We need our own toolless, unshielded keystone jack: the RJ45 socket that ends a four-pair network cable and snaps into a patch panel or wall plate. Our installers wire hundreds a week and are tired of carrying punch-down tools, so they should be able to finish one with bare hands, using no more than 100 N. It has to be Category 6A: 10 Gbit/s, 500 MHz, and 1.5 A a line for powered devices. Plan on 1,000,000 a year at a factory cost under 90 cents.

The port follows IEC 60603-7, good for 750 matings, and a latched plug must stand a 50 N pull. The face is the usual 14.5 x 16 mm. The panel opening is 14.7 x 19.3 mm in sheet 1.5 to 2 mm thick, whose front sits 8 mm behind the jack's face. The jack goes in from behind and comes out with one finger, under 30 N. Ports stand 17.5 mm apart, so nothing may be wider than that. Keep it under 32 mm high, 45 mm deep for shallow wall boxes, and 15 g. Cables are 6 to 8.5 mm across and leave straight back; wires are 22 to 26 AWG, 0.9 to 1.4 mm over the insulation. A 50 N tug on the cable mustn't reach the wires. It lives indoors at -10 to +60 °C, and the plastics must be UL94 V-0.

We're a connector maker with our own moulding and stamping. The toolroom won't build a mould with more than four slides, and the line has time for one soldering pass per jack.

## Design

## Eight wires against one hand

The hardest requirement is the limit on hand force. I allow about 32 N to push one wire through its insulation into a cutting contact, a figure still to be tested. Eight at once would take 8 x 32 = 256 N. If four are cut at a time, that falls to 128 N, plus the drag of those already cut, so I design for 180 N on whatever carries the wires.

The other loads are 50 N on a latched plug and 50 N on the cable. The width is tight: with ports 17.5 mm apart, a 17 mm body leaves 0.5 mm between neighbours. Height and depth are easier, so mechanisms go above, below and behind.

## Two wings and a cap

A cap pushed on by thumb would need the full 180 N, which is over the limit. A single lever hinged at one side could multiply the force, but it would take the whole load on one side of the cap and tilt it. I choose two wings on upright hinges. The installer lays the wires in a loose cap, sets it on the blades and squeezes the wings together.

Each wing has a deck above the cap and one below, and a cam under each deck pushes one of the cap's four bosses. The last 2.8 mm of travel takes 26 degrees, or 6.2 mm per radian. Each wing carries 90 N, so its torque is 90 x 6.2 = 560 N mm. Fingers 17 mm behind the hinge need 33 N without friction. With friction of 0.4 I estimate 55 to 85 N, to be tested.

The wire slots in the cap are 3.0 mm deep for the inner four and 3.9 mm for the outer four. The 0.9 mm step equals the length of a blade's mouth, so one set is cut before the other.

## Hinges and catches without extra pieces

Steel hinge pins would add two pieces and their handling, which the cost aim argues against. Each wing has a moulded 2.2 mm bar instead, with flats 1.4 mm across. The housing's groove has lips 1.6 mm apart, so the bar passes only with the wing at 90 degrees. Lugs on the block that steadies the cutting blades stop the wings at 40 degrees, so they can't fall out in use.

The catches go on top and underneath, where there is height to spare. Two loops on the right wing reach over teeth on the left. The top loop engages by about 0.6 mm. Its legs are 1.3 mm thick and 7.7 mm long, so the strain is 1.5 x 1.3 x 0.62 / 7.7² = 2%. PC stands about 4% once; the root's notch and repeated lifting are still to be worked out. The installer lifts it with a fingernail. The lower tooth has sloping faces and lets go when the wings are pulled.

## Springs that fit a 1.02 mm pitch

Eight springs in one row could be only about 0.6 mm wide at the root. At 2 N on the highest plug, and 9.4 mm from crown to root, that gives 2 x 9.4 / (0.6 x 0.4² / 6) = 1,175 MPa. Phosphor bronze yields at about 550.

I split them into two rows 2.3 mm apart. Neighbours in a row then stand 2.04 mm apart, and the root can be 1.6 mm wide, which brings the stress to 440 MPa. The springs taper to 0.45 mm at the plug. Parting into two rows early also reduces crosstalk.

Their roots sit in a separate carrier of glass-filled PBT, because PC would creep under the steady load and is a poor neighbour to soldering.

## A board for 500 MHz

Springs that ran on into the cutting blades as one piece would save the board, but leave little room to cancel the plug's crosstalk. I put a 1.6 mm FR4 board across the axis. Its four layers, whose copper isn't in the model yet, are to carry small plate capacitors in two stages, with heavy inner copper for 1.5 A and no ground plane, which would upset the compensation.

Eight blades 2.2 mm wide would fill 17.6 mm in one row, more than the port spacing. They stand in two rows of four, 14 mm apart. Each has a 0.32 mm slot for copper of 0.40 to 0.64 mm.

The springs are soldered from the rear. The blades' pins come out at the front, beside the carrier, and would need a second pass. They therefore have sprung eyes, 1.25 mm wide, pressed into 1.1 mm holes.

## Holding panel, plug and cable

A fixed ramp hooks over the panel's lower edge, and a latch on top snaps in front of the upper one. The latch is 8.6 mm wide and 1.1 mm thick, with its barb 9.3 mm from the root. Sinking the barb 1.0 mm takes about 8 N there. A finger just behind the panel has only 6.8 mm of lever and needs about 14 N, straining the root by 2.3%.

The plug's latch bears on two shoulders, each 1.12 x 1.1 mm. At 50 N that is 20 MPa.

The cable leaves through half a neck on the right wing. A cable tie presses the jacket onto two ribs, and a flange keeps the tie on. The pull goes through the wing's bar to the housing, while the top loop keeps the wing from swinging open, and misses the wires.

## Tools for a million a year

The housing, block, cap and wings are moulded in PC V-0. Zinc wings would be stiffer, but their roughly 2.7 cm³ would weigh 18 g and break the mass limit alone.

The housing uses all four permitted slides. Its cavity and core meet at the plug's catch. The wings are pulled sideways. Each loop's window runs out between its legs, so tongues of the cavity can form it without a slide.

Springs and blades come off progressive dies. The springs get thick gold only where the plug wipes, and the blades get tin. Both choices serve the cost aim. The bare board and the cable tie are bought.

## Order of assembly

The lower springs are pressed into the carrier from the front, then the upper ones. The board goes over their tails and is soldered in one pass, and the blades are pressed in. This insert slides into the housing from behind.

The wings' bars enter at 90 degrees, and the wings swing in to about 35. The block then snaps on, clamping the board with crush ribs. Last come the cap and an electrical test.

## Check against the brief

**Size and mass.** Met with the wings shut and the cable tie's head above or below the cable: 17.0 mm wide, 27.6 high over the loops and 40.6 deep, against 17.5, 32 and 45. Open wings reach across the neighbouring ports, so a jack is wired before it goes into the panel. Mass is about 10 g by estimate, against 15.

**Port, face and panel.** Face (14.5 x 16 mm) and panel are met: 14.5 x 19.1 mm passes the opening, and a 2.1 mm gap takes the sheet. The port is still to be gauged. In a 1.5 mm panel the jack can shift 0.6 mm along its axis.

**Hand squeeze.** Estimated at 55 to 85 N against 100; to be tested. Trimming the wires still takes snips; the buyer must say whether that will do.

**Panel release.** About 14 N by calculation against 30, but 31 N with the finger 2.5 mm further back, so the latch must be thinned or lengthened; to be tested.

**Plug pull.** The shoulders bear 20 MPa by calculation, which PC, yielding at about 60, stands; the whole jack in its panel is to be tested.

**Cable pull.** To be tested, above all on 6 mm cable.

**Wire and cable range.** Sized for all of it; the grip is to be tested. A blade keeps the set of its thickest wire, so a used jack won't take a thinner one; I must ask the buyer if rewiring matters.

**Category 6A.** To be tested. I estimate as little as 0.3 dB in hand on the tightest pair, less than the laminate's scatter, so the layout must gain margin, and the capacitors must be trimmed on measured samples first.

**1.5 A and 750 matings.** To be tested. The spring's smallest section in the current's path, 0.18 mm², carries 8.3 A/mm². A plug levered up to the port's roof takes the springs to their elastic limit, so their shape must change.

**Temperature and V-0.** PC and PBT soften far above 60 °C. V-0 is met provided that the grades carry it at their thinnest walls and the bought cable tie is ordered in V-0 too.

**Four slides, one soldering pass.** Met: four in the housing, and one pass for the springs.

**90 cents.** Not costed; tools, pieces and assembly must be priced before release. The moulded hinges, slide-free wings and selective gold serve it.

design.py (build123d, millimetres) builds the pieces and their assembly, and ends with product, the parts list, where each made piece names the folder of its shop programs. Its other words: bodies: what moves as one, the first standing still; joins: how the copies of a body hold; joints: a tree, each at 0 in the pose drawn; after: joints that move first; holds_by: the pair that keeps a setting, or hand, or load; flexible: thin and springy; stops: copies that meet at the end of a range; followers: pushed along until they touch; order: each copy with the way it comes from, and how far; show: about six seconds of the product at work; stands: false if it is held, hung or bolted down; mounted: what a wall, door or bench holds; comes_out: pulls right out; pushed: stays until it is moved on; limbs: a latch, tab or flap that bends as part of its piece; yearly: how many are made in a year; spec: the ratings, loads, sizes and flows of such a product; turn: leaves its place by turning; aside: pushed off its place meanwhile; tools: tool points with their payload.

FILE: design.py
"""Toolless Cat6A keystone jack. Sizes in y run back from the face, sizes in x and z from the cable's axis."""
from math import cos, radians, sin, tan

from build123d import *


DRAFT = 0.6
SLOPE = tan(radians(DRAFT))
WALL, EDGE_R, BLEND_R = 1.2, 0.25, 0.4
PLAY, SLIP, TOUCH = 0.2, 0.1, 0.05  # clearances: running, locating, bearing
GRIP = 0.04  # how far a barb or crush rib presses in
SIDES = (1, -1)

# Housing: keystone nose, for an opening of 14.7 x 19.3 in a panel of 1.5 to 2
NOSE_W, NOSE_H, NOSE_TOP = 14.5, 16, 6.3
BODY_X, BODY_Z, BODY_END = 8.5, 9.9, 19.8
INNER_X = BODY_X - WALL
PANEL_FRONT, PANEL_BACK = 8, 10.1
LABEL_W, LABEL_H, LABEL_Z, LABEL_DEEP = 13.2, 4, 3.4, 0.1
LATCH_W, LATCH_TIP, LATCH_ROOT, LATCH_Z, LATCH_T, ROOT_BLEND = 8.6, 5.5, 17.3, 8.1, 1.1, 1.8
BARB_TOP, BARB_LAND = 10.4, 0.4
BARB_NOSE = [(6.2, 9.5), (LATCH_TIP, 8.6)]
LATCH_UNDERSIDE = [(LATCH_TIP, LATCH_Z + (LATCH_ROOT - LATCH_TIP) * SLOPE), (LATCH_ROOT, LATCH_Z)]
RAMP_W, RAMP_L, RAMP_H = 8, 2.6, 1.2
POCKET_X, POCKET_W, POCKET_END = 5.2, 1.6, 10.9
POST_Y, WELL_X, WINDOW_END = 12.2, 5.2, 16.8
LUG_Z, LUG_R, LUG_SLOT_Y, LUG_SLOT_W, LUG_SLOT_H = 3.5, 1.8, 11.7, 0.9, 4

# Port: RJ45 jack to IEC 60603-7
PORT_W, PORT_H, PORT_FLOOR, PORT_DEEP = 11.9, 6.8, -5.9, 8.9
SHOULDER_W, TAB_W, CATCH_Y, CATCH_TOP = 6.3, 4.06, 2.4, -7.6
TAB_FLOOR = -8.7  # the floor under the plug's latch is 1 thick, so that it fills
LEAD_IN, SILL_L, SILL_DROP = 0.35, 1.8, 0.7
PINS, PITCH = 8, 1.02
ROOM_W, ROOM_FLOOR, ROOM_TOP = 9.3, -4, 5.2  # the contacts' room
COMB_Y, COMB_L, COMB_SLOT = 2.8, 0.9, 0.6  # the comb for their tips; its ribs are low, so that they fill

# Board
BOARD_X, BOARD_Z, BOARD_Y, BOARD_T, BOARD_R, NOTCH_X, NOTCH_Z = 7.1, 8.4, 19, 1.6, 0.6, 5.4, 3.8
CONTACT_HOLE, IDC_HOLE = 0.8, 1.1
BOARD_BACK = BOARD_Y + BOARD_T

# Contact carrier, of filled PBT, which holds the springs' roots without creeping and bears point soldering
CARRIER_W, CARRIER_H, CARRIER_T = 10.6, 9, 1.6

# Spring contacts: tapered cantilevers that run straight back from the plug to the board, in two rows that part at once, against crosstalk.
# They press with about 1 N on a plug of least crimp height and 2 N (450 MPa) on one of most, and slope 23 degrees on a mean one
CONTACT_W, CONTACT_T, CONTACT_R, CONTACT_TIP, LEAD_ANGLE = 0.45, 0.4, 1.6, 2.2, 16
ODD_ROW, EVEN_ROW = 0, 1
ROW_Z, KNEE_Y, CROWN = (2.2, -0.1), (12, 9.7), ((8.4, -0.55), (7.9, -0.4))
ROOT_W, TAPER_FRONT, TAPER_BACK, TANG_Y, TANG_W = 1.6, 10.2, 16.4, 18, 1.1
TAIL_W, TAIL_END, POINT_W, POINT_L = 0.5, BOARD_BACK + 0.6, 0.3, 0.3
CONTACT_AT = [((n - (PINS - 1) / 2) * PITCH, ROW_Z[n % 2]) for n in range(PINS)]

# IDC blades for 22 to 26 AWG, IEC 60352-4, with press-fit eyes, IEC 60352-5. The tines are short and stiff, so that they cut through to the copper
IDC_W, IDC_TIP_W, IDC_T, IDC_L, IDC_R = 2.2, 1.7, 0.4, 7.2, 0.2
IDC_SLOT, IDC_SLOT_L, IDC_MOUTH, IDC_MOUTH_L = 0.32, 4, 1.2, 0.9
PIN_NECK, PIN_EYE_W, PIN_EYE_GAP, PIN_L = 0.95, 1.25, 0.5, 2.1  # the eye is drawn free; the plated hole closes it
IDC_EDGE = [(TAIL_W / 2, -PIN_L), (PIN_NECK / 2, -BOARD_T), (PIN_EYE_W / 2, -BOARD_T / 2), (PIN_NECK / 2, 0),
            (IDC_W / 2, 0), (IDC_W / 2, IDC_L - IDC_SLOT_L), (IDC_TIP_W / 2, IDC_L)]
PIN_EYE_EDGE, PIN_EYE_R = [(IDC_SLOT / 2, -BOARD_T), (PIN_EYE_GAP / 2, -BOARD_T / 2), (IDC_SLOT / 2, 0)], 0.15
IDC_X, IDC_ROW = (-4.8, -2, 2, 4.8), 7  # pairs stand further apart than a pair's two blades
IDC_AT = [(x, side * IDC_ROW) for side in SIDES for x in IDC_X]

# IDC block; its hooks show in the housing's windows
HOOK_H, HOOK_T, HOOK_TIP, HOOK_OUT = 6.6, 1, 15.7, 7.7
BLOCK_X, BLOCK_Z, STAND_OFF, BLOCK_L, STOP_X, STOP_Z = 7.1, 9.8, 1, 2.2, 5.5, 11
TRENCH_W, TRENCH_H, CRUSH_H = 12.2, 1.8, 0.2
GUIDE_L, GUIDE_H = 6.4, {1: 5, -1: 3.4}  # unlike guides key the cap, and find it before the blades do

# Wire cap
CAP_Y, CAP_L, CAP_CROWN, CAP_FLOOR, CAP_BACK = BOARD_BACK + BLOCK_L, 9.8, 1.8, 5, 2.4
CAP_POCKET_W, FAN_W, FAN_Z, CABLE_D = 11.6, 9, 5.2, 8.7  # for cables of 6 to 8.5
WIRE_SLOT, WIRE_PINCH, PINCH_L = 1.4, 0.8, 0.6  # for cores of 0.9 to 1.4 over the insulation
WIRE_DEEP = (3.9, 3, 3, 3.9)  # they differ by the length of a blade's mouth, so four wires are cut at a time
BOSS_X, BOSS_R = 5.3, 2.2

# Wings
HINGE_X, HINGE_Y, LIP_H = 7.2, 14.4, 2.1
BAR_D, LIP_GAP = 2.2, 1.6
SEAM, WING_FRONT, WING_END = 0.05, 20.1, 34.5
DECK_Y, DECK_END, DECK_Z, DECK_R, BACK_Y, BACK_Z = 17.9, 25.9, 12.9, 1, 27, 11.6
ARM_W, ARM_TIP, ARM_Z = 3.6, 11.6, 12.4
SPUR_Y, SPUR_H, SPUR_L = 17.1, 0.5, 1.6
RIGHT_LINE, LEFT_LINE, LINE_DEEP = (19.4, 6.3), (22.5, 7), 0.1  # y and length of the fine line across each deck
LOOP_Y, LOOP_W, LOOP_Z, LOOP_UNDER, LOOP_ROOT, LOOP_END, LOOP_R = 30.8, 7.2, 13.8, 12.5, 1, 2.3, 1.2
LOOP_UNDERSIDE = [(LOOP_ROOT, LOOP_UNDER), (-BODY_X, LOOP_UNDER + (LOOP_ROOT + BODY_X) * SLOPE)]
EYE_W, EYE_X, TOOTH_BITE, TOOTH_LAND, TOOTH_L = 2.4, 6.7, 0.7, 1.2, 5.6
FLANGE_D, FLANGE_Y, FLANGE_T = 13.2, 39.4, 1.2
RIB_Y, RIB_H, TIE_X = (35.8, 37.8), 0.5, 2
DECK_T, RIM_T, OPEN, KEYHOLE = 1.7, 1.5, 40, 90  # a bar passes its lips only with the wing at KEYHOLE degrees
# A cam under each deck drives a boss of the cap 0.1 a degree, from 4 out; the wires' 180 N take a pinch of 75 N
CAM_ARC, CAM_SAG, CAM_END = ((0.7, 25.9), (INNER_X, 24.4)), 0.3, 26.3
AXIS_Z = LOOP_Z  # the cable's axis over the floor
WING_IN, GROOVE_D = BODY_Z + SLIP, BAR_D + PLAY
GROOVE_Y, RIM_Y, BACK_IN = HINGE_Y - GROOVE_D / 2, DECK_Y + RIM_T, CAP_Y + CAP_L + SLIP
LIPS = [(WALL - BODY_Z, -LUG_Z), (LUG_Z, LUG_Z + LIP_H)]


def forward(y):
    """The plane square to the cable at y, facing the port."""
    return Plane.XZ.offset(-y)


def rearward(y):
    """The same plane, facing the cable."""
    return Plane((0, y, 0), x_dir=(-1, 0, 0), z_dir=(0, 1, 0))


def span(u0, u1, v0, v1):
    """A rectangle in the open sketch, by its edges."""
    with Locations(((u0 + u1) / 2, (v0 + v1) / 2)):
        Rectangle(abs(u1 - u0), abs(v1 - v0))


def outline(*corners):
    """A polygon in the open sketch."""
    Polygon(*corners, align=None)


def both_edges(edge):
    """A polygon in the open sketch, from its right edge."""
    outline(*edge, *[(-u, v) for u, v in reversed(edge)])


def room(mouth, floor, width, low, high):
    """A drafted hollow along y, with these sizes at its floor."""
    depth = abs(mouth - floor)
    grow = depth * SLOPE
    with BuildPart() as hollow:
        with BuildSketch(forward(mouth) if mouth > floor else rearward(mouth)):
            span(-width / 2 - grow, width / 2 + grow, low - grow, high + grow)
        extrude(amount=depth, taper=DRAFT)
    return hollow.part


def make_housing():
    """The RJ45 port in a keystone nose, and the bearings of both wings."""
    nose_x, port_top, well_floor = NOSE_W / 2, PORT_FLOOR + PORT_H, NOSE_TOP + LATCH_ROOT * SLOPE
    with BuildPart() as housing:
        # Nose
        with BuildSketch(Plane.YZ):
            outline((0, NOSE_TOP - NOSE_H), (PANEL_BACK + PLAY, -BODY_Z), (LATCH_ROOT, -BODY_Z), (LATCH_ROOT, well_floor), (0, NOSE_TOP))
        extrude(amount=nose_x, both=True)
        fillet(housing.edges().filter_by_position(Axis.Y, -1, PANEL_BACK) + housing.edges().filter_by(Axis.Y), EDGE_R)
        with BuildSketch(rearward(0)), Locations((0, LABEL_Z)):
            Rectangle(LABEL_W, LABEL_H)
        extrude(amount=LABEL_DEEP, mode=Mode.SUBTRACT)

        # Right half of the body, with a well for the panel latch
        with BuildSketch(forward(BODY_END)):
            span(0, BODY_X, -BODY_Z, NOSE_TOP)
        extrude(amount=BODY_END - GROOVE_Y)
        with BuildSketch(Plane.XY.offset(NOSE_TOP - EDGE_R)):
            outline((0, BODY_END), (0, LATCH_ROOT), (WELL_X - SLIP, LATCH_ROOT), (WELL_X, GROOVE_Y - PLAY),
                    (HINGE_X - PLAY, POST_Y), (BODY_X, POST_Y), (BODY_X, BODY_END))
        extrude(amount=BODY_Z - NOSE_TOP + EDGE_R)
        split(bisect_by=Plane.YZ)

        # Lugs that stop on the panel
        with BuildSketch(Plane.YZ.offset(nose_x - EDGE_R)) as lugs:
            span(PANEL_BACK, GROOVE_Y, LUG_Z, NOSE_TOP)
            span(PANEL_BACK, GROOVE_Y, -BODY_Z, -LUG_Z)
            fillet(lugs.vertices().group_by(Axis.X)[0].sort_by(Axis.Y)[1:3], LUG_R)
        extrude(amount=BODY_X - nose_x + EDGE_R)
        fillet(housing.edges().group_by(Axis.X)[-1].filter_by_position(Axis.Y, 0, POST_Y - PLAY), BLEND_R)
        with BuildSketch(Plane.YZ.offset(nose_x)), Locations((LUG_SLOT_Y, -BODY_Z)):
            Rectangle(LUG_SLOT_W, 2 * LUG_SLOT_H)
        extrude(amount=BODY_X - nose_x, mode=Mode.SUBTRACT)

        # Groove for the wing's bar, and two pairs of lips that keep the bar in
        levels = [-BODY_Z, *LIPS[0], *LIPS[1], BODY_Z]
        for low, high in zip(levels, levels[1:]):
            with BuildSketch(Plane.XY.offset(low)), Locations((HINGE_X, HINGE_Y)):
                Circle(GROOVE_D / 2)
                Rectangle(BAR_D, LIP_GAP if (low, high) in LIPS else GROOVE_D, align=(Align.MIN, Align.CENTER))
            extrude(amount=high - low, mode=Mode.SUBTRACT)
        fillet(housing.edges().filter_by(Axis.Z).group_by(Axis.X)[-1].filter_by_position(Axis.Y, HINGE_Y, WINDOW_END), EDGE_R)

        # Window for the IDC block's hook, and a notch for the wing's spur
        with BuildSketch(Plane.YZ.offset(HINGE_X - GROOVE_D / 2 - SLIP)):
            span(HINGE_Y, WINDOW_END, -LUG_Z, LUG_Z)
        extrude(amount=BODY_X, mode=Mode.SUBTRACT)
        with BuildSketch(Plane.YZ.offset(INNER_X - PLAY)):
            outline((SPUR_Y - 2 * SPUR_H, BODY_Z), (SPUR_Y - SPUR_H, BODY_Z - SPUR_H), (SPUR_Y, BODY_Z - SPUR_H), (SPUR_Y + SPUR_L, BODY_Z))
        extrude(amount=BODY_X, mode=Mode.SUBTRACT)
        mirror(about=Plane.YZ)

        with BuildSketch(Plane.YZ) as latch:
            outline(*LATCH_UNDERSIDE, (LATCH_ROOT, well_floor), (LATCH_ROOT + BLEND_R, well_floor), (LATCH_ROOT + BLEND_R, LATCH_Z + LATCH_T),
                    (PANEL_FRONT, LATCH_Z + LATCH_T), (PANEL_FRONT, BARB_TOP), (PANEL_FRONT - BARB_LAND, BARB_TOP), *BARB_NOSE)
            fillet(latch.vertices().sort_by_distance((LATCH_ROOT, LATCH_Z))[0], 2 * BLEND_R)
        extrude(amount=LATCH_W / 2, both=True)
        with BuildSketch(Plane.YZ):
            outline((LATCH_ROOT, LATCH_Z + LATCH_T), (LATCH_ROOT + ROOT_BLEND, BODY_Z), (LATCH_ROOT, BODY_Z))
        extrude(amount=WELL_X - SLIP, both=True, mode=Mode.SUBTRACT)

        # Fixed ramp that hooks on the panel's lower edge
        with BuildSketch(Plane.YZ):
            outline((PANEL_FRONT - RAMP_L, PLAY - BODY_Z), (PANEL_FRONT - BARB_LAND, -BODY_Z - RAMP_H), (PANEL_FRONT, -BODY_Z - RAMP_H), (PANEL_FRONT, PLAY - BODY_Z))
        extrude(amount=RAMP_W / 2, both=True)

        # Pockets that core out the corners under the port
        with BuildSketch(Plane.XY.offset(PORT_FLOOR - WALL)), Locations(*[(side * POCKET_X, POCKET_END / 2) for side in SIDES]):
            RectangleRounded(POCKET_W, POCKET_END - 2 * WALL, BLEND_R)
        extrude(amount=-BODY_Z, mode=Mode.SUBTRACT)

        # Port, its latch slots and their lead-ins
        add(room(0, PORT_DEEP, PORT_W, PORT_FLOOR, port_top), mode=Mode.SUBTRACT)
        with BuildSketch(rearward(0)):
            span(-SHOULDER_W / 2, SHOULDER_W / 2, CATCH_TOP, PORT_FLOOR)
            span(-TAB_W / 2, TAB_W / 2, TAB_FLOOR, CATCH_TOP)
        extrude(amount=CATCH_Y, mode=Mode.SUBTRACT)
        for width, low, high in ((PORT_W, PORT_FLOOR, port_top), (SHOULDER_W, CATCH_TOP, PORT_FLOOR), (TAB_W, TAB_FLOOR, CATCH_TOP)):
            with BuildSketch(Plane.XY.offset(low)):
                Trapezoid(width + 2 * LEAD_IN, LEAD_IN, 45, align=(Align.CENTER, Align.MIN))
            extrude(amount=high - low, mode=Mode.SUBTRACT)
        with BuildSketch(Plane.YZ):
            outline((0, TAB_FLOOR - SILL_DROP), (SILL_L, TAB_FLOOR), (0, TAB_FLOOR))
        extrude(amount=TAB_W / 2, both=True, mode=Mode.SUBTRACT)

        # Rooms for the plug's latch and the contacts, the comb, and coring
        add(room(BODY_END, CATCH_Y, SHOULDER_W, TAB_FLOOR, 0), mode=Mode.SUBTRACT)
        add(room(BODY_END, COMB_Y, ROOM_W, ROOM_FLOOR, ROOM_TOP), mode=Mode.SUBTRACT)
        add([Pos(x, 0) * room(COMB_Y, COMB_Y - COMB_L, COMB_SLOT, 0, ROOM_TOP - SLIP) for x, _ in CONTACT_AT], mode=Mode.SUBTRACT)
        add(room(BODY_END, POCKET_END, ROOM_W + 3 * PLAY, -BOARD_Z, -LUG_Z), mode=Mode.SUBTRACT)

        # Seat that locates the carrier; pockets for the hooks, the blades' pins and the board
        with BuildSketch(forward(BOARD_Y)):
            Rectangle(CARRIER_W + SLIP, CARRIER_H + SLIP)
        extrude(amount=CARRIER_T + SLIP, mode=Mode.SUBTRACT)
        with BuildSketch(forward(BOARD_Y)):
            Rectangle(2 * INNER_X, 2 * LUG_Z)
        extrude(amount=BOARD_Y - HOOK_TIP + PLAY, mode=Mode.SUBTRACT)
        with BuildSketch(forward(BOARD_Y)), Locations((0, IDC_ROW), (0, -IDC_ROW)):
            Rectangle(TRENCH_W, TRENCH_H)
        extrude(amount=PIN_L - BOARD_T + PLAY, mode=Mode.SUBTRACT)
        with BuildSketch(forward(BODY_END)):
            Rectangle(2 * INNER_X, 2 * (BOARD_Z + PLAY))
        extrude(amount=BODY_END - BOARD_Y, mode=Mode.SUBTRACT)
    return housing.part


def contact_path(row):
    """Tail's end, knee, crown and tip, in y and z."""
    y, z = CROWN[row]
    return [(TAIL_END, ROW_Z[row]), (KNEE_Y[row], ROW_Z[row]), (y, z), (CONTACT_TIP, z + (y - CONTACT_TIP) * tan(radians(LEAD_ANGLE)))]


def contact_edge(tip):
    """A contact's right edge in plan: pointed tail, barbed tang, shoulder, tapered root, and the beam that ends at y = tip."""
    tang, barb = TANG_W / 2, TANG_Y + POINT_L
    return [(POINT_W / 2, TAIL_END), (TAIL_W / 2, TAIL_END - POINT_L), (TAIL_W / 2, BOARD_Y - SLIP),
            (tang - SLIP, BOARD_Y - SLIP), (tang + GRIP, barb), (tang - TOUCH, barb), (tang - TOUCH, TANG_Y),
            (ROOT_W / 2, TANG_Y), (ROOT_W / 2, TAPER_BACK), (CONTACT_W / 2, TAPER_FRONT), (CONTACT_W / 2, tip + POINT_L), (POINT_W / 2, tip)]


def make_contact(row):
    """A leaf spring, drawn free; the plug's blade lifts its crown by 0.6 to 0.8."""
    with BuildPart() as contact:
        with BuildSketch(Plane.YZ):
            with BuildLine():
                FilletPolyline(*contact_path(row), radius=CONTACT_R + CONTACT_T / 2)
            trace(line_width=CONTACT_T)
        extrude(amount=ROOT_W, both=True)
        with BuildSketch():
            both_edges(contact_edge(CONTACT_TIP - SLIP))
        extrude(amount=ROOM_TOP, both=True, mode=Mode.INTERSECT)
    return contact.part


def make_carrier():
    """A plate with a tight, stepped slot for each contact; y = 0 lies on the board."""
    with BuildPart() as carrier:
        with BuildSketch(forward(0)):
            RectangleRounded(CARRIER_W, CARRIER_H, EDGE_R)
        extrude(amount=CARRIER_T)
        for y, width in ((0, TANG_W), (TANG_Y - BOARD_Y, ROOT_W + SLIP)):
            with BuildSketch(forward(y)), Locations(*CONTACT_AT):
                Rectangle(width, CONTACT_T - GRIP / 2)
            extrude(amount=CARRIER_T, mode=Mode.SUBTRACT)
    return carrier.part


def make_board():
    """Drawn flat; its top faces the port."""
    with BuildPart() as board:
        with BuildSketch() as blank:
            Rectangle(2 * BOARD_X, 2 * BOARD_Z)
            with Locations((BOARD_X, 0), (-BOARD_X, 0)):
                Rectangle(2 * (BOARD_X - NOTCH_X), 2 * NOTCH_Z, mode=Mode.SUBTRACT)
            fillet(blank.vertices(), BOARD_R)
            for places, d in ((CONTACT_AT, CONTACT_HOLE), (IDC_AT, IDC_HOLE)):
                with Locations(*places):
                    Circle(d / 2, mode=Mode.SUBTRACT)
        extrude(amount=BOARD_T)
    return board.part


def make_idc():
    """A tapered fork with a V mouth that cuts the insulation, on a pin with a sprung eye; y = 0 is the shoulder that bears on the board."""
    with BuildPart() as blade:
        with BuildSketch(Plane.XY.offset(-IDC_T / 2)) as fork:
            both_edges(IDC_EDGE)
            fillet(fork.vertices().filter_by(lambda v: abs(v.X) > IDC_MOUTH / 2), IDC_R)
            with Locations((0, IDC_L)):
                SlotOverall(2 * IDC_SLOT_L, IDC_SLOT, rotation=90, mode=Mode.SUBTRACT)
                Polygon((IDC_MOUTH / 2, 0), (-IDC_MOUTH / 2, 0), (-IDC_SLOT / 2, -IDC_MOUTH_L), (IDC_SLOT / 2, -IDC_MOUTH_L),
                        align=None, mode=Mode.SUBTRACT)
        extrude(amount=IDC_T)
        with BuildSketch() as eyelet:
            both_edges(PIN_EYE_EDGE)
            fillet(eyelet.vertices(), PIN_EYE_R)
        extrude(amount=IDC_T, both=True, mode=Mode.SUBTRACT)
    return blade.part


def blade_slots(mouth, end):
    """A slot along y for each IDC blade, flared across the blade; along it, the blade's taper leads in."""
    half = (IDC_T + PLAY) / 2
    with BuildPart() as slot:
        add(room(mouth, end, IDC_W + PLAY, -half, half))
        with BuildSketch(Plane.YZ), Locations((mouth, 0)):
            outline((0, -half - LEAD_IN), (half + LEAD_IN, 0), (0, half + LEAD_IN))
        extrude(amount=(IDC_W + PLAY) / 2, both=True)
    return [Pos(x, 0, z) * slot.part for x, z in IDC_AT]


def open_rim(x):
    """Where the rim of the open wing lies at x, behind the board."""
    return HINGE_Y - BOARD_BACK + (RIM_Y - HINGE_Y) / cos(radians(OPEN)) + (HINGE_X - x) * tan(radians(OPEN))

def make_block():
    """Clamps the board in the housing and holds the blades upright; y = 0 is the board's back."""
    catch, tip = WINDOW_END - BOARD_BACK, HOOK_TIP - BOARD_BACK
    with BuildPart() as block:
        # Plate, with four lugs that the open wings' rims lie flat against
        with BuildSketch(rearward(STAND_OFF)):
            Rectangle(2 * BLOCK_X, 2 * BLOCK_Z)
        extrude(amount=BLOCK_L - STAND_OFF)
        add(blade_slots(STAND_OFF, BLOCK_L), mode=Mode.SUBTRACT)
        for side in SIDES:
            with BuildSketch(Plane.XY.offset(side * STOP_Z)):
                outline((STOP_X, open_rim(STOP_X)), (BLOCK_X, open_rim(BLOCK_X)), (BLOCK_X, BLOCK_L), (STOP_X, BLOCK_L))
                mirror(about=Plane.YZ)
            extrude(amount=side * (BLOCK_Z - STOP_Z))

        # A foot round each row of blades, on crush ribs that take up the hooks' play
        with BuildSketch(forward(STAND_OFF)):
            for side in SIDES:
                span(-BLOCK_X, BLOCK_X, side * (IDC_ROW - TRENCH_H / 2 - WALL), side * BLOCK_Z)
            Rectangle(TRENCH_W, 2 * IDC_ROW + TRENCH_H, mode=Mode.SUBTRACT)
        extrude(amount=STAND_OFF - CRUSH_H)
        with BuildSketch(Plane.YZ.offset(TRENCH_W / 2)), Locations((CRUSH_H, IDC_ROW), (CRUSH_H, -IDC_ROW)):
            outline((0, CRUSH_H), (-CRUSH_H - GRIP, 0), (0, -CRUSH_H))
        mirror(extrude(amount=BLOCK_X - TRENCH_W / 2), about=Plane.YZ)

        # Snap hooks, on blended roots
        with BuildSketch() as hook:
            root = (BLOCK_X - HOOK_T, STAND_OFF)
            outline((0, BLOCK_L), (0, STAND_OFF), root, (BLOCK_X - HOOK_T + SLIP, tip), (BLOCK_X + SLIP, tip), (HOOK_OUT, catch - SLIP),
                    (HOOK_OUT, catch), (BLOCK_X + SLIP, catch), (BLOCK_X, STAND_OFF), (BLOCK_X, BLOCK_L))
            fillet(hook.vertices().sort_by_distance(root)[0], 2 * BLEND_R)
            mirror(about=Plane.YZ)
        extrude(amount=HOOK_H / 2, both=True)

        # Guides for the cap, with lead-ins
        with BuildSketch(rearward(BLOCK_L)):
            for side, high in GUIDE_H.items():
                span(side * (BLOCK_X - WALL), side * BLOCK_X, -high / 2, high / 2)
        extrude(amount=GUIDE_L, taper=DRAFT)
        chamfer(block.edges().group_by(Axis.Y)[-1].filter_by(lambda e: abs(e.center().X) < BLOCK_X - PLAY), WALL / 2)
    return block.part


def make_cap():
    """Carries the wires onto the blades; its back is crowned to clear the swinging wings. y = 0 is its front."""
    with BuildPart() as cap:
        with BuildSketch(rearward(0)):
            Rectangle(2 * BLOCK_X, 2 * BLOCK_Z)
            for side, high in GUIDE_H.items():
                with Locations((side * BLOCK_X, 0)):
                    Rectangle(2 * (WALL + SLIP), high + 2 * PLAY, mode=Mode.SUBTRACT)
        extrude(amount=CAP_L + PLAY, taper=DRAFT)
        with BuildSketch():
            with BuildLine():
                crown = SagittaArc((-BLOCK_X, CAP_L - CAP_CROWN), (BLOCK_X, CAP_L - CAP_CROWN), CAP_CROWN)
                Polyline(crown @ 1, (BLOCK_X, CAP_L + 1), (-BLOCK_X, CAP_L + 1), crown @ 0)
            make_face()
        extrude(amount=BLOCK_Z, both=True, mode=Mode.SUBTRACT)

        # Four round-backed bosses that the wings' cams push
        for side in SIDES:
            with BuildSketch(Plane.XY.offset(side * STOP_Z)):
                span(BOSS_X, BLOCK_X - SLIP, 0, BOSS_R)
                with Locations((BOSS_X, 0)):
                    Circle(BOSS_R, mode=Mode.INTERSECT)
                mirror(about=Plane.YZ)
            extrude(amount=side * (BLOCK_Z - PLAY - STOP_Z))

        # Room where the pairs fan out, cable hole, coring behind the blades, and blade slots
        add(room(0, CAP_L - CAP_BACK, FAN_W, -FAN_Z, FAN_Z), mode=Mode.SUBTRACT)
        with BuildSketch(rearward(0)):
            Circle(CABLE_D / 2)
        extrude(amount=CAP_L + PLAY, mode=Mode.SUBTRACT)
        pocket = room(CAP_L + PLAY, CAP_FLOOR, CAP_POCKET_W, FAN_Z + WALL, BLOCK_Z - WALL)
        add([pocket, pocket.mirror(Plane.XY), *blade_slots(0, CAP_FLOOR + PLAY)], mode=Mode.SUBTRACT)

        # Wire slots; at the outer end of each, two short ribs with a lead-in pinch the insulation
        for x, deep in zip(IDC_X, WIRE_DEEP):
            with BuildPart(mode=Mode.PRIVATE) as slot:
                add(room(0, deep, WIRE_SLOT, FAN_Z - WIRE_SLOT, BLOCK_Z - PINCH_L))
                add(room(0, deep, WIRE_PINCH, IDC_ROW, BLOCK_Z + SLIP))
                with BuildSketch(Plane.XY.offset(IDC_ROW)):
                    outline((WIRE_SLOT / 2, 0), (0, WIRE_SLOT), (-WIRE_SLOT / 2, 0))
                extrude(amount=BLOCK_Z - IDC_ROW)
                mirror(about=Plane.XY)
            add(Pos(x, 0) * slot.part, mode=Mode.SUBTRACT)
    return cap.part


def deck_pocket():
    """The room under the right wing's deck, between its front rim and the cam."""
    with BuildPart() as pocket:
        with BuildSketch(Plane.YZ) as section:
            span(RIM_Y, WING_END, 0, DECK_Z - DECK_T)
            fillet(section.vertices(), BLEND_R)
        extrude(amount=INNER_X, taper=DRAFT)
        with BuildSketch():
            with BuildLine():
                cam = SagittaArc(*CAM_ARC, CAM_SAG)
                Polyline(cam @ 1, (INNER_X, 0), (0, 0), (0, CAM_END), cam @ 0)
            make_face()
        extrude(amount=DECK_Z, mode=Mode.INTERSECT)
    return pocket.part


def wing_shell(line_y, line_l):
    """What both wings share, drawn for the right one: shell, arms and hinge bar."""
    arm_x, grow = BODY_X - ARM_W, INNER_X * SLOPE
    with BuildPart() as wing:
        with BuildSketch(Plane.YZ.offset(SEAM)) as section:
            outline((DECK_Y, -WALL), (WING_END, -WALL), (WING_END, BACK_Z), (BACK_Y, BACK_Z), (DECK_END, DECK_Z), (DECK_Y, DECK_Z))
            fillet(section.vertices().group_by(Axis.Y)[-1].sort_by(Axis.X)[0], DECK_R)
        extrude(amount=BODY_X - SEAM, taper=DRAFT)
        fillet(wing.faces().sort_by(Axis.X)[-1].edges(), EDGE_R)

        # Round-nosed arm, its outer half a shade lower
        with BuildSketch(Plane.XY.offset(BODY_Z)), Locations((BODY_X - ARM_W / 2, DECK_Y)):
            SlotOverall(2 * (DECK_Y - ARM_TIP), ARM_W, rotation=90)
        arm = extrude(amount=ARM_Z - BODY_Z, mode=Mode.PRIVATE).solid()
        add(arm.fillet(BLEND_R, arm.edges().group_by(Axis.Z)[-1]))
        with BuildSketch(Plane.XY.offset(ARM_Z - LINE_DEEP)):
            span(BODY_X - ARM_W / 2, BODY_X, ARM_TIP - 1, DECK_Y)
        extrude(amount=1, mode=Mode.SUBTRACT)

        # Inside; gap between the arms; side window; the deck's corner at the seam
        with BuildSketch(Plane.YZ) as inside:
            span(0, BACK_IN, -2 * WALL, WING_IN + grow)
            fillet(inside.vertices().group_by(Axis.X)[-1], BLEND_R)
        extrude(amount=INNER_X, taper=DRAFT, mode=Mode.SUBTRACT)
        add(deck_pocket(), mode=Mode.SUBTRACT)
        with BuildSketch(Plane.YZ):
            span(0, DECK_Y + 2 * grow, 0, DECK_Z + 1)
        extrude(amount=arm_x, taper=DRAFT, mode=Mode.SUBTRACT)
        with BuildSketch(Plane.YZ.offset(INNER_X)):
            span(0, WING_FRONT, -2 * WALL, WING_IN)
        extrude(amount=WALL, mode=Mode.SUBTRACT)
        with BuildSketch(), Locations((0, DECK_Y)):
            RegularPolygon(BLEND_R + PLAY, 4)
        extrude(amount=DECK_Z, mode=Mode.SUBTRACT)
        split(bisect_by=Plane.XY)
        mirror(about=Plane.XY)

        # Fine line across the upper deck
        with BuildSketch(Plane.XY.offset(DECK_Z - 1.5 * LINE_DEEP)):
            span(0, line_l, line_y - LINE_DEEP, line_y + LINE_DEEP)
        extrude(amount=1, mode=Mode.SUBTRACT)

        # Spur under the upper arm, hinge bar and cable hole
        with BuildSketch(Plane.YZ.offset(INNER_X)):
            outline((SPUR_Y - SPUR_H, WING_IN), (SPUR_Y, WING_IN - SPUR_H), (SPUR_Y + SPUR_L, WING_IN))
        extrude(amount=WALL)
        with Locations((HINGE_X, HINGE_Y)):
            Cylinder(BAR_D / 2, 2 * (WING_IN + PLAY))
        # Flats on the bar, by which it passes the lips
        for low, high in LIPS:
            with Locations(*[(HINGE_X + side * (LIP_GAP - PLAY + BAR_D) / 2, HINGE_Y, (low + high) / 2) for side in SIDES]):
                Box(BAR_D, 2 * BAR_D, high - low + 4 * PLAY, mode=Mode.SUBTRACT)
        with BuildSketch(forward(WING_END)):
            Circle(CABLE_D / 2)
        extrude(amount=WING_END - CAP_Y, mode=Mode.SUBTRACT)
    return wing.part


def eye():
    """The opening in the loop, in plan; it runs out between the legs."""
    wide = EYE_W / 2 + (EYE_X + BODY_X) * SLOPE
    with BuildSketch() as opening:
        outline((-EYE_X, LOOP_Y - EYE_W / 2), (BODY_X, LOOP_Y - wide), (BODY_X, LOOP_Y + wide), (-EYE_X, LOOP_Y + EYE_W / 2))
    return opening.sketch


def make_right_wing():
    """Carries the two loops that hold the wings shut (the top one locks), and the holder that the cable is tied to."""
    # U-shaped loop, free over the other wing
    with BuildPart() as loop:
        with BuildSketch(Plane((LOOP_END, LOOP_Y, 0), x_dir=(0, -1, 0), z_dir=(-1, 0, 0))):
            span(-LOOP_W / 2, LOOP_W / 2, BACK_Z - WALL, LOOP_Z)
        extrude(amount=LOOP_END + BODY_X, taper=DRAFT)
        fillet(loop.faces().sort_by(Axis.X)[0].edges().sort_by(Axis.Z)[1:3], LOOP_R)
        fillet(loop.faces().sort_by(Axis.X)[-1].edges().sort_by(Axis.Z)[-1], LOOP_R)
        fillet(loop.edges().filter_by_position(Axis.Z, LOOP_Z - PLAY, LOOP_Z).filter_by_position(Axis.X, -BODY_X - 1, 0), BLEND_R)
        extrude(eye(), amount=LOOP_Z, mode=Mode.SUBTRACT)
        with BuildSketch(forward(WING_END)) as under:
            outline((LOOP_ROOT, 0), *LOOP_UNDERSIDE, (-BODY_X, 0))
            fillet(under.vertices().sort_by_distance(LOOP_UNDERSIDE[0])[0], BLEND_R)
        extrude(amount=2 * LOOP_W, mode=Mode.SUBTRACT)
    # Half neck, with a flange that keeps on the installer's cable tie
    with BuildPart() as holder:
        bore, neck, rim, back = CABLE_D / 2, CABLE_D / 2 + WALL, FLANGE_D / 2, FLANGE_Y + FLANGE_T
        with BuildSketch() as section:
            outline((bore, BACK_IN + 1), (neck, BACK_IN + 1), (neck, FLANGE_Y - SLIP), (rim, FLANGE_Y), (rim, back - SLIP), (bore, back))
            fillet(section.vertices().filter_by(lambda v: v.Y > WING_END), BLEND_R)
            # Two ribs bite the jacket
            with Locations(*[(bore, y) for y in RIB_Y]):
                outline((0, RIB_H), (-RIB_H, 0), (0, -RIB_H))
        revolve(axis=Axis.Y)
        split(bisect_by=Plane.YZ.offset(SEAM))
        # The neck's edges are cut back, so that the tie presses a thin cable too
        with BuildSketch() as notch:
            span(-TIE_X, TIE_X, WING_END + PLAY, FLANGE_Y - BLEND_R - SLIP)
            fillet(notch.vertices(), BLEND_R)
        extrude(amount=rim, both=True, mode=Mode.SUBTRACT)
    with BuildPart() as wing:
        add([wing_shell(*RIGHT_LINE), loop.part, holder.part])
        mirror(loop.part, about=Plane.XY)
    return wing.part


def make_left_wing():
    """Carries the two teeth."""
    catch, crest, half = SLIP - EYE_X, LOOP_UNDER + TOOTH_BITE, EYE_W / 2 - PLAY
    with BuildPart() as wing:
        add(wing_shell(*LEFT_LINE).mirror(Plane.YZ))
        # Ramped teeth that the loops drop behind
        with BuildSketch(forward(LOOP_Y)):
            outline((catch, BACK_Z - PLAY), (catch + TOOTH_L, BACK_Z - PLAY), (catch + TOOTH_LAND, crest), (catch, crest))
            mirror(about=Plane.XZ)
        extrude(amount=half, both=True)
        # The lower tooth's back and front flank slope, so that it lets go when the wings are pulled
        for plane, edge in ((forward(LOOP_Y), catch), (Plane.YZ.offset(catch), LOOP_Y - half)):
            with BuildSketch(plane):
                outline((edge, -LOOP_UNDER), (edge, -crest), (edge + TOOTH_BITE + PLAY, -crest))
            extrude(amount=LOOP_W / 2, both=True, mode=Mode.SUBTRACT)
    return wing.part


if __name__ == "__main__":
    jack = Pos(0, 0, AXIS_Z)
    odd, even, idc = make_contact(ODD_ROW), make_contact(EVEN_ROW), make_idc()
    assembly = Compound(children=[
        jack * make_housing(),  # Housing-1
        jack * Pos(0, BOARD_Y) * make_carrier(),  # Carrier-1
        *[jack * Pos(x, 0) * odd for x, _ in CONTACT_AT[ODD_ROW::2]],  # Odd contact
        *[jack * Pos(x, 0) * even for x, _ in CONTACT_AT[EVEN_ROW::2]],  # Even contact
        jack * Pos(0, BOARD_BACK) * Rot(X=90) * make_board(),  # Board-1
        *[jack * Pos(x, BOARD_BACK, z) * idc for x, z in IDC_AT],  # IDC contact
        jack * Pos(0, BOARD_BACK) * make_block(),  # IDC block-1
        jack * Pos(0, CAP_Y) * make_cap(),  # Wire cap-1
        jack * make_right_wing(),  # Right wing-1
        jack * make_left_wing(),  # Left wing-1
    ])

ODD, EVEN = ([f"{row} contact-{n + 1}" for n in range(PINS // 2)] for row in ("Odd", "Even"))
IDCS = [f"IDC contact-{n + 1}" for n in range(PINS)]
WINGS = {"right": 1, "left": -1}
LOOPS, LOOP_MID = {"top loop": 1, "bottom loop": -1}, (LOOP_Z + LOOP_UNDER) / 2
LOOP_LIFT, LATCH_SINK = 7, 8.5
BITE, STROKE = 26, 2.8  # over their last 26 degrees the wings drive the wires home
FRONT, REAR = [0, -1, 0], [0, 1, 0]
SWING = (WING_END - HINGE_Y) * sin(radians(OPEN))  # how far out an open wing's rear end stands
WINGS_ASIDE = {"Left wing-1": [-SWING, 0, 0], **dict.fromkeys(["Right wing-1", *LOOPS], [SWING, 0, 0])}

product = {
    "name": "Toolless Cat6A UTP keystone jack",
    "yearly": 1000000,
    "pieces": {
        "Housing": {"folder": "housing", "material": "PC V0", "finish": "#f1ede6 plastic"},
        "Carrier": {"folder": "carrier", "material": "PBT-GF30 V0", "finish": "#f1ede6 plastic"},
        "Odd contact": {"folder": "odd_contact", "material": "phosphor bronze", "finish": "gold", "flexible": True},
        "Even contact": {"folder": "even_contact", "material": "phosphor bronze", "finish": "gold", "flexible": True},
        "Board": {"folder": "board", "material": "FR4", "finish": "green"},
        "IDC contact": {"folder": "idc_contact", "material": "phosphor bronze", "finish": "tin"},
        "IDC block": {"folder": "idc_block", "material": "PC V0", "finish": "#f1ede6 plastic"},
        "Wire cap": {"folder": "wire_cap", "material": "PC V0", "finish": "#f1ede6 plastic"},
        "Right wing": {"folder": "right_wing", "material": "PC V0", "finish": "#242326 plastic"},
        "Left wing": {"folder": "left_wing", "material": "PC V0", "finish": "#242326 plastic"},
    },
    "bodies": {"jack": ["Housing-1"], "right": ["Right wing-1"], "left": ["Left wing-1"], "cap": ["Wire cap-1"]},
    "joins": [
        ["IDC block-1", "Housing-1", "snap"],
        *[[c, "Carrier-1", "press"] for c in ODD + EVEN],
        *[[c, "Board-1", "solder"] for c in ODD + EVEN],
        *[[c, "Board-1", "press"] for c in IDCS],
    ],
    "limbs": [
        {"name": "panel latch", "of": "Housing-1", "box": [[-LATCH_W / 2 - PLAY, 0, NOSE_TOP + 1], [LATCH_W / 2 + PLAY, LATCH_ROOT - BLEND_R, BARB_TOP + 1]],
         "at": [0, LATCH_ROOT - BLEND_R, AXIS_Z + LATCH_Z + LATCH_T / 2], "axis": [1, 0, 0], "range": [0, LATCH_SINK]},
        *[{"name": name, "of": "Right wing-1", "box": [[-BODY_X - 1, BACK_Y, s * LOOP_MID - 1], [LOOP_ROOT - SLIP, WING_END, s * LOOP_MID + 1]],
           "at": [LOOP_ROOT - SLIP, LOOP_Y, AXIS_Z + s * LOOP_MID], "axis": [0, s, 0], "range": [0, LOOP_LIFT]} for name, s in LOOPS.items()],
    ],
    "joints": [
        *[{"name": f"{wing} wing", "type": "hinge", "on": "jack", "moves": wing, "at": [s * HINGE_X, HINGE_Y, AXIS_Z], "axis": [0, 0, -s], "range": [0, OPEN],
           "after": {"top loop": LOOP_LIFT}, "holds_by": ["top loop", "Left wing-1"]} for wing, s in WINGS.items()],
        {"name": "cap", "type": "slide", "on": "jack", "moves": "cap", "at": [0, CAP_Y, AXIS_Z], "axis": REAR, "range": [0, 12], "comes_out": True,
         "after": {"top loop": LOOP_LIFT, "right wing": OPEN, "left wing": OPEN}},
    ],
    # The wings' cams push the cap home; the bottom loop rides over its tooth both ways
    "followers": [
        {"joint": "cap", "between": ["Wire cap-1", "Right wing-1"], "pushed": True},
        {"joint": "bottom loop", "between": ["bottom loop", "Left wing-1"], "toward": -1},
    ],
    "stops": [
        *[{"joint": f"{wing} wing", "at": OPEN, "between": [f"{wing.title()} wing-1", "IDC block-1"]} for wing in WINGS],
        {"joint": "cap", "at": 0, "between": ["Wire cap-1", "IDC block-1"]},
    ],
    "order": [
        # The contacts are soldered in one pass from the rear; then the blades are pressed in, in a comb that holds them square
        {"group": "insert", "steps": [
            {"put": ["Carrier-1"]},
            {"put": EVEN, "from": FRONT, "travel": 10},
            {"put": ODD, "from": FRONT, "travel": 25},
            {"put": ["Board-1"], "from": REAR, "travel": 5},
            {"put": IDCS, "from": REAR, "travel": 5},
        ]},
        {"put": ["Housing-1"]},
        {"put": ["@insert"], "from": REAR, "travel": 25},
        *[{"put": [f"{wing.title()} wing-1"], "turn": {"at": [s * HINGE_X, HINGE_Y, AXIS_Z], "axis": [0, 0, -s], "angle": KEYHOLE}, "from": [s, 0, 0], "travel": 10}
          for wing, s in reversed(WINGS.items())],
        {"put": ["IDC block-1"], "from": REAR, "travel": 25, "aside": WINGS_ASIDE},
        {"put": ["Wire cap-1"], "from": REAR, "travel": 20, "aside": WINGS_ASIDE},
    ],
    "show": [
        {"move": {"top loop": LOOP_LIFT}, "seconds": 0.5},
        {"move": {"right wing": OPEN, "left wing": OPEN}, "seconds": 1},
        {"move": {"cap": 12, "top loop": 0}, "seconds": 0.8},
        {"move": {"cap": STROKE}, "seconds": 0.8},
        {"move": {"right wing": BITE, "left wing": BITE, "top loop": LOOP_LIFT}, "seconds": 0.5},
        {"move": {"right wing": 0, "left wing": 0}, "seconds": 1.2},
        {"move": {"top loop": 0}, "seconds": 0.3},
        {"move": {"panel latch": LATCH_SINK}, "seconds": 0.5},
        {"move": {"panel latch": 0}, "seconds": 0.4},
    ],
    "stands": False,
    "mounted": ["Housing-1"],
    "spec": {
        "mates": [["Housing-1", "RJ45 jack"], ["Housing-1", "keystone jack"]],
        # The jack is rocked off its fixed ramp before it comes straight out
        "swap": {"pull": REAR, "grip": "Right wing-1", "release": "panel latch", "tools": False},
        "amps": {"Odd contact-1": 1.5, "Even contact-1": 1.5, "IDC contact-1": 1.5},
        # The pull on a latched plug, the pull on the tied cable, and the wires' push on the cap while they are cut
        "loads": [{"on": "Housing-1", "newtons": 50, "way": FRONT, "at": [(TAB_W + SHOULDER_W) / 4, CATCH_Y, AXIS_Z + (CATCH_TOP + TAB_FLOOR) / 2]},
                  {"on": "Right wing-1", "newtons": 50, "way": REAR, "at": [CABLE_D / 2 + WALL, FLANGE_Y, AXIS_Z]},
                  {"on": "Wire cap-1", "newtons": 180, "way": REAR, "at": [0, CAP_Y + min(WIRE_DEEP), AXIS_Z]}],
        "grams": 10,
    },
}
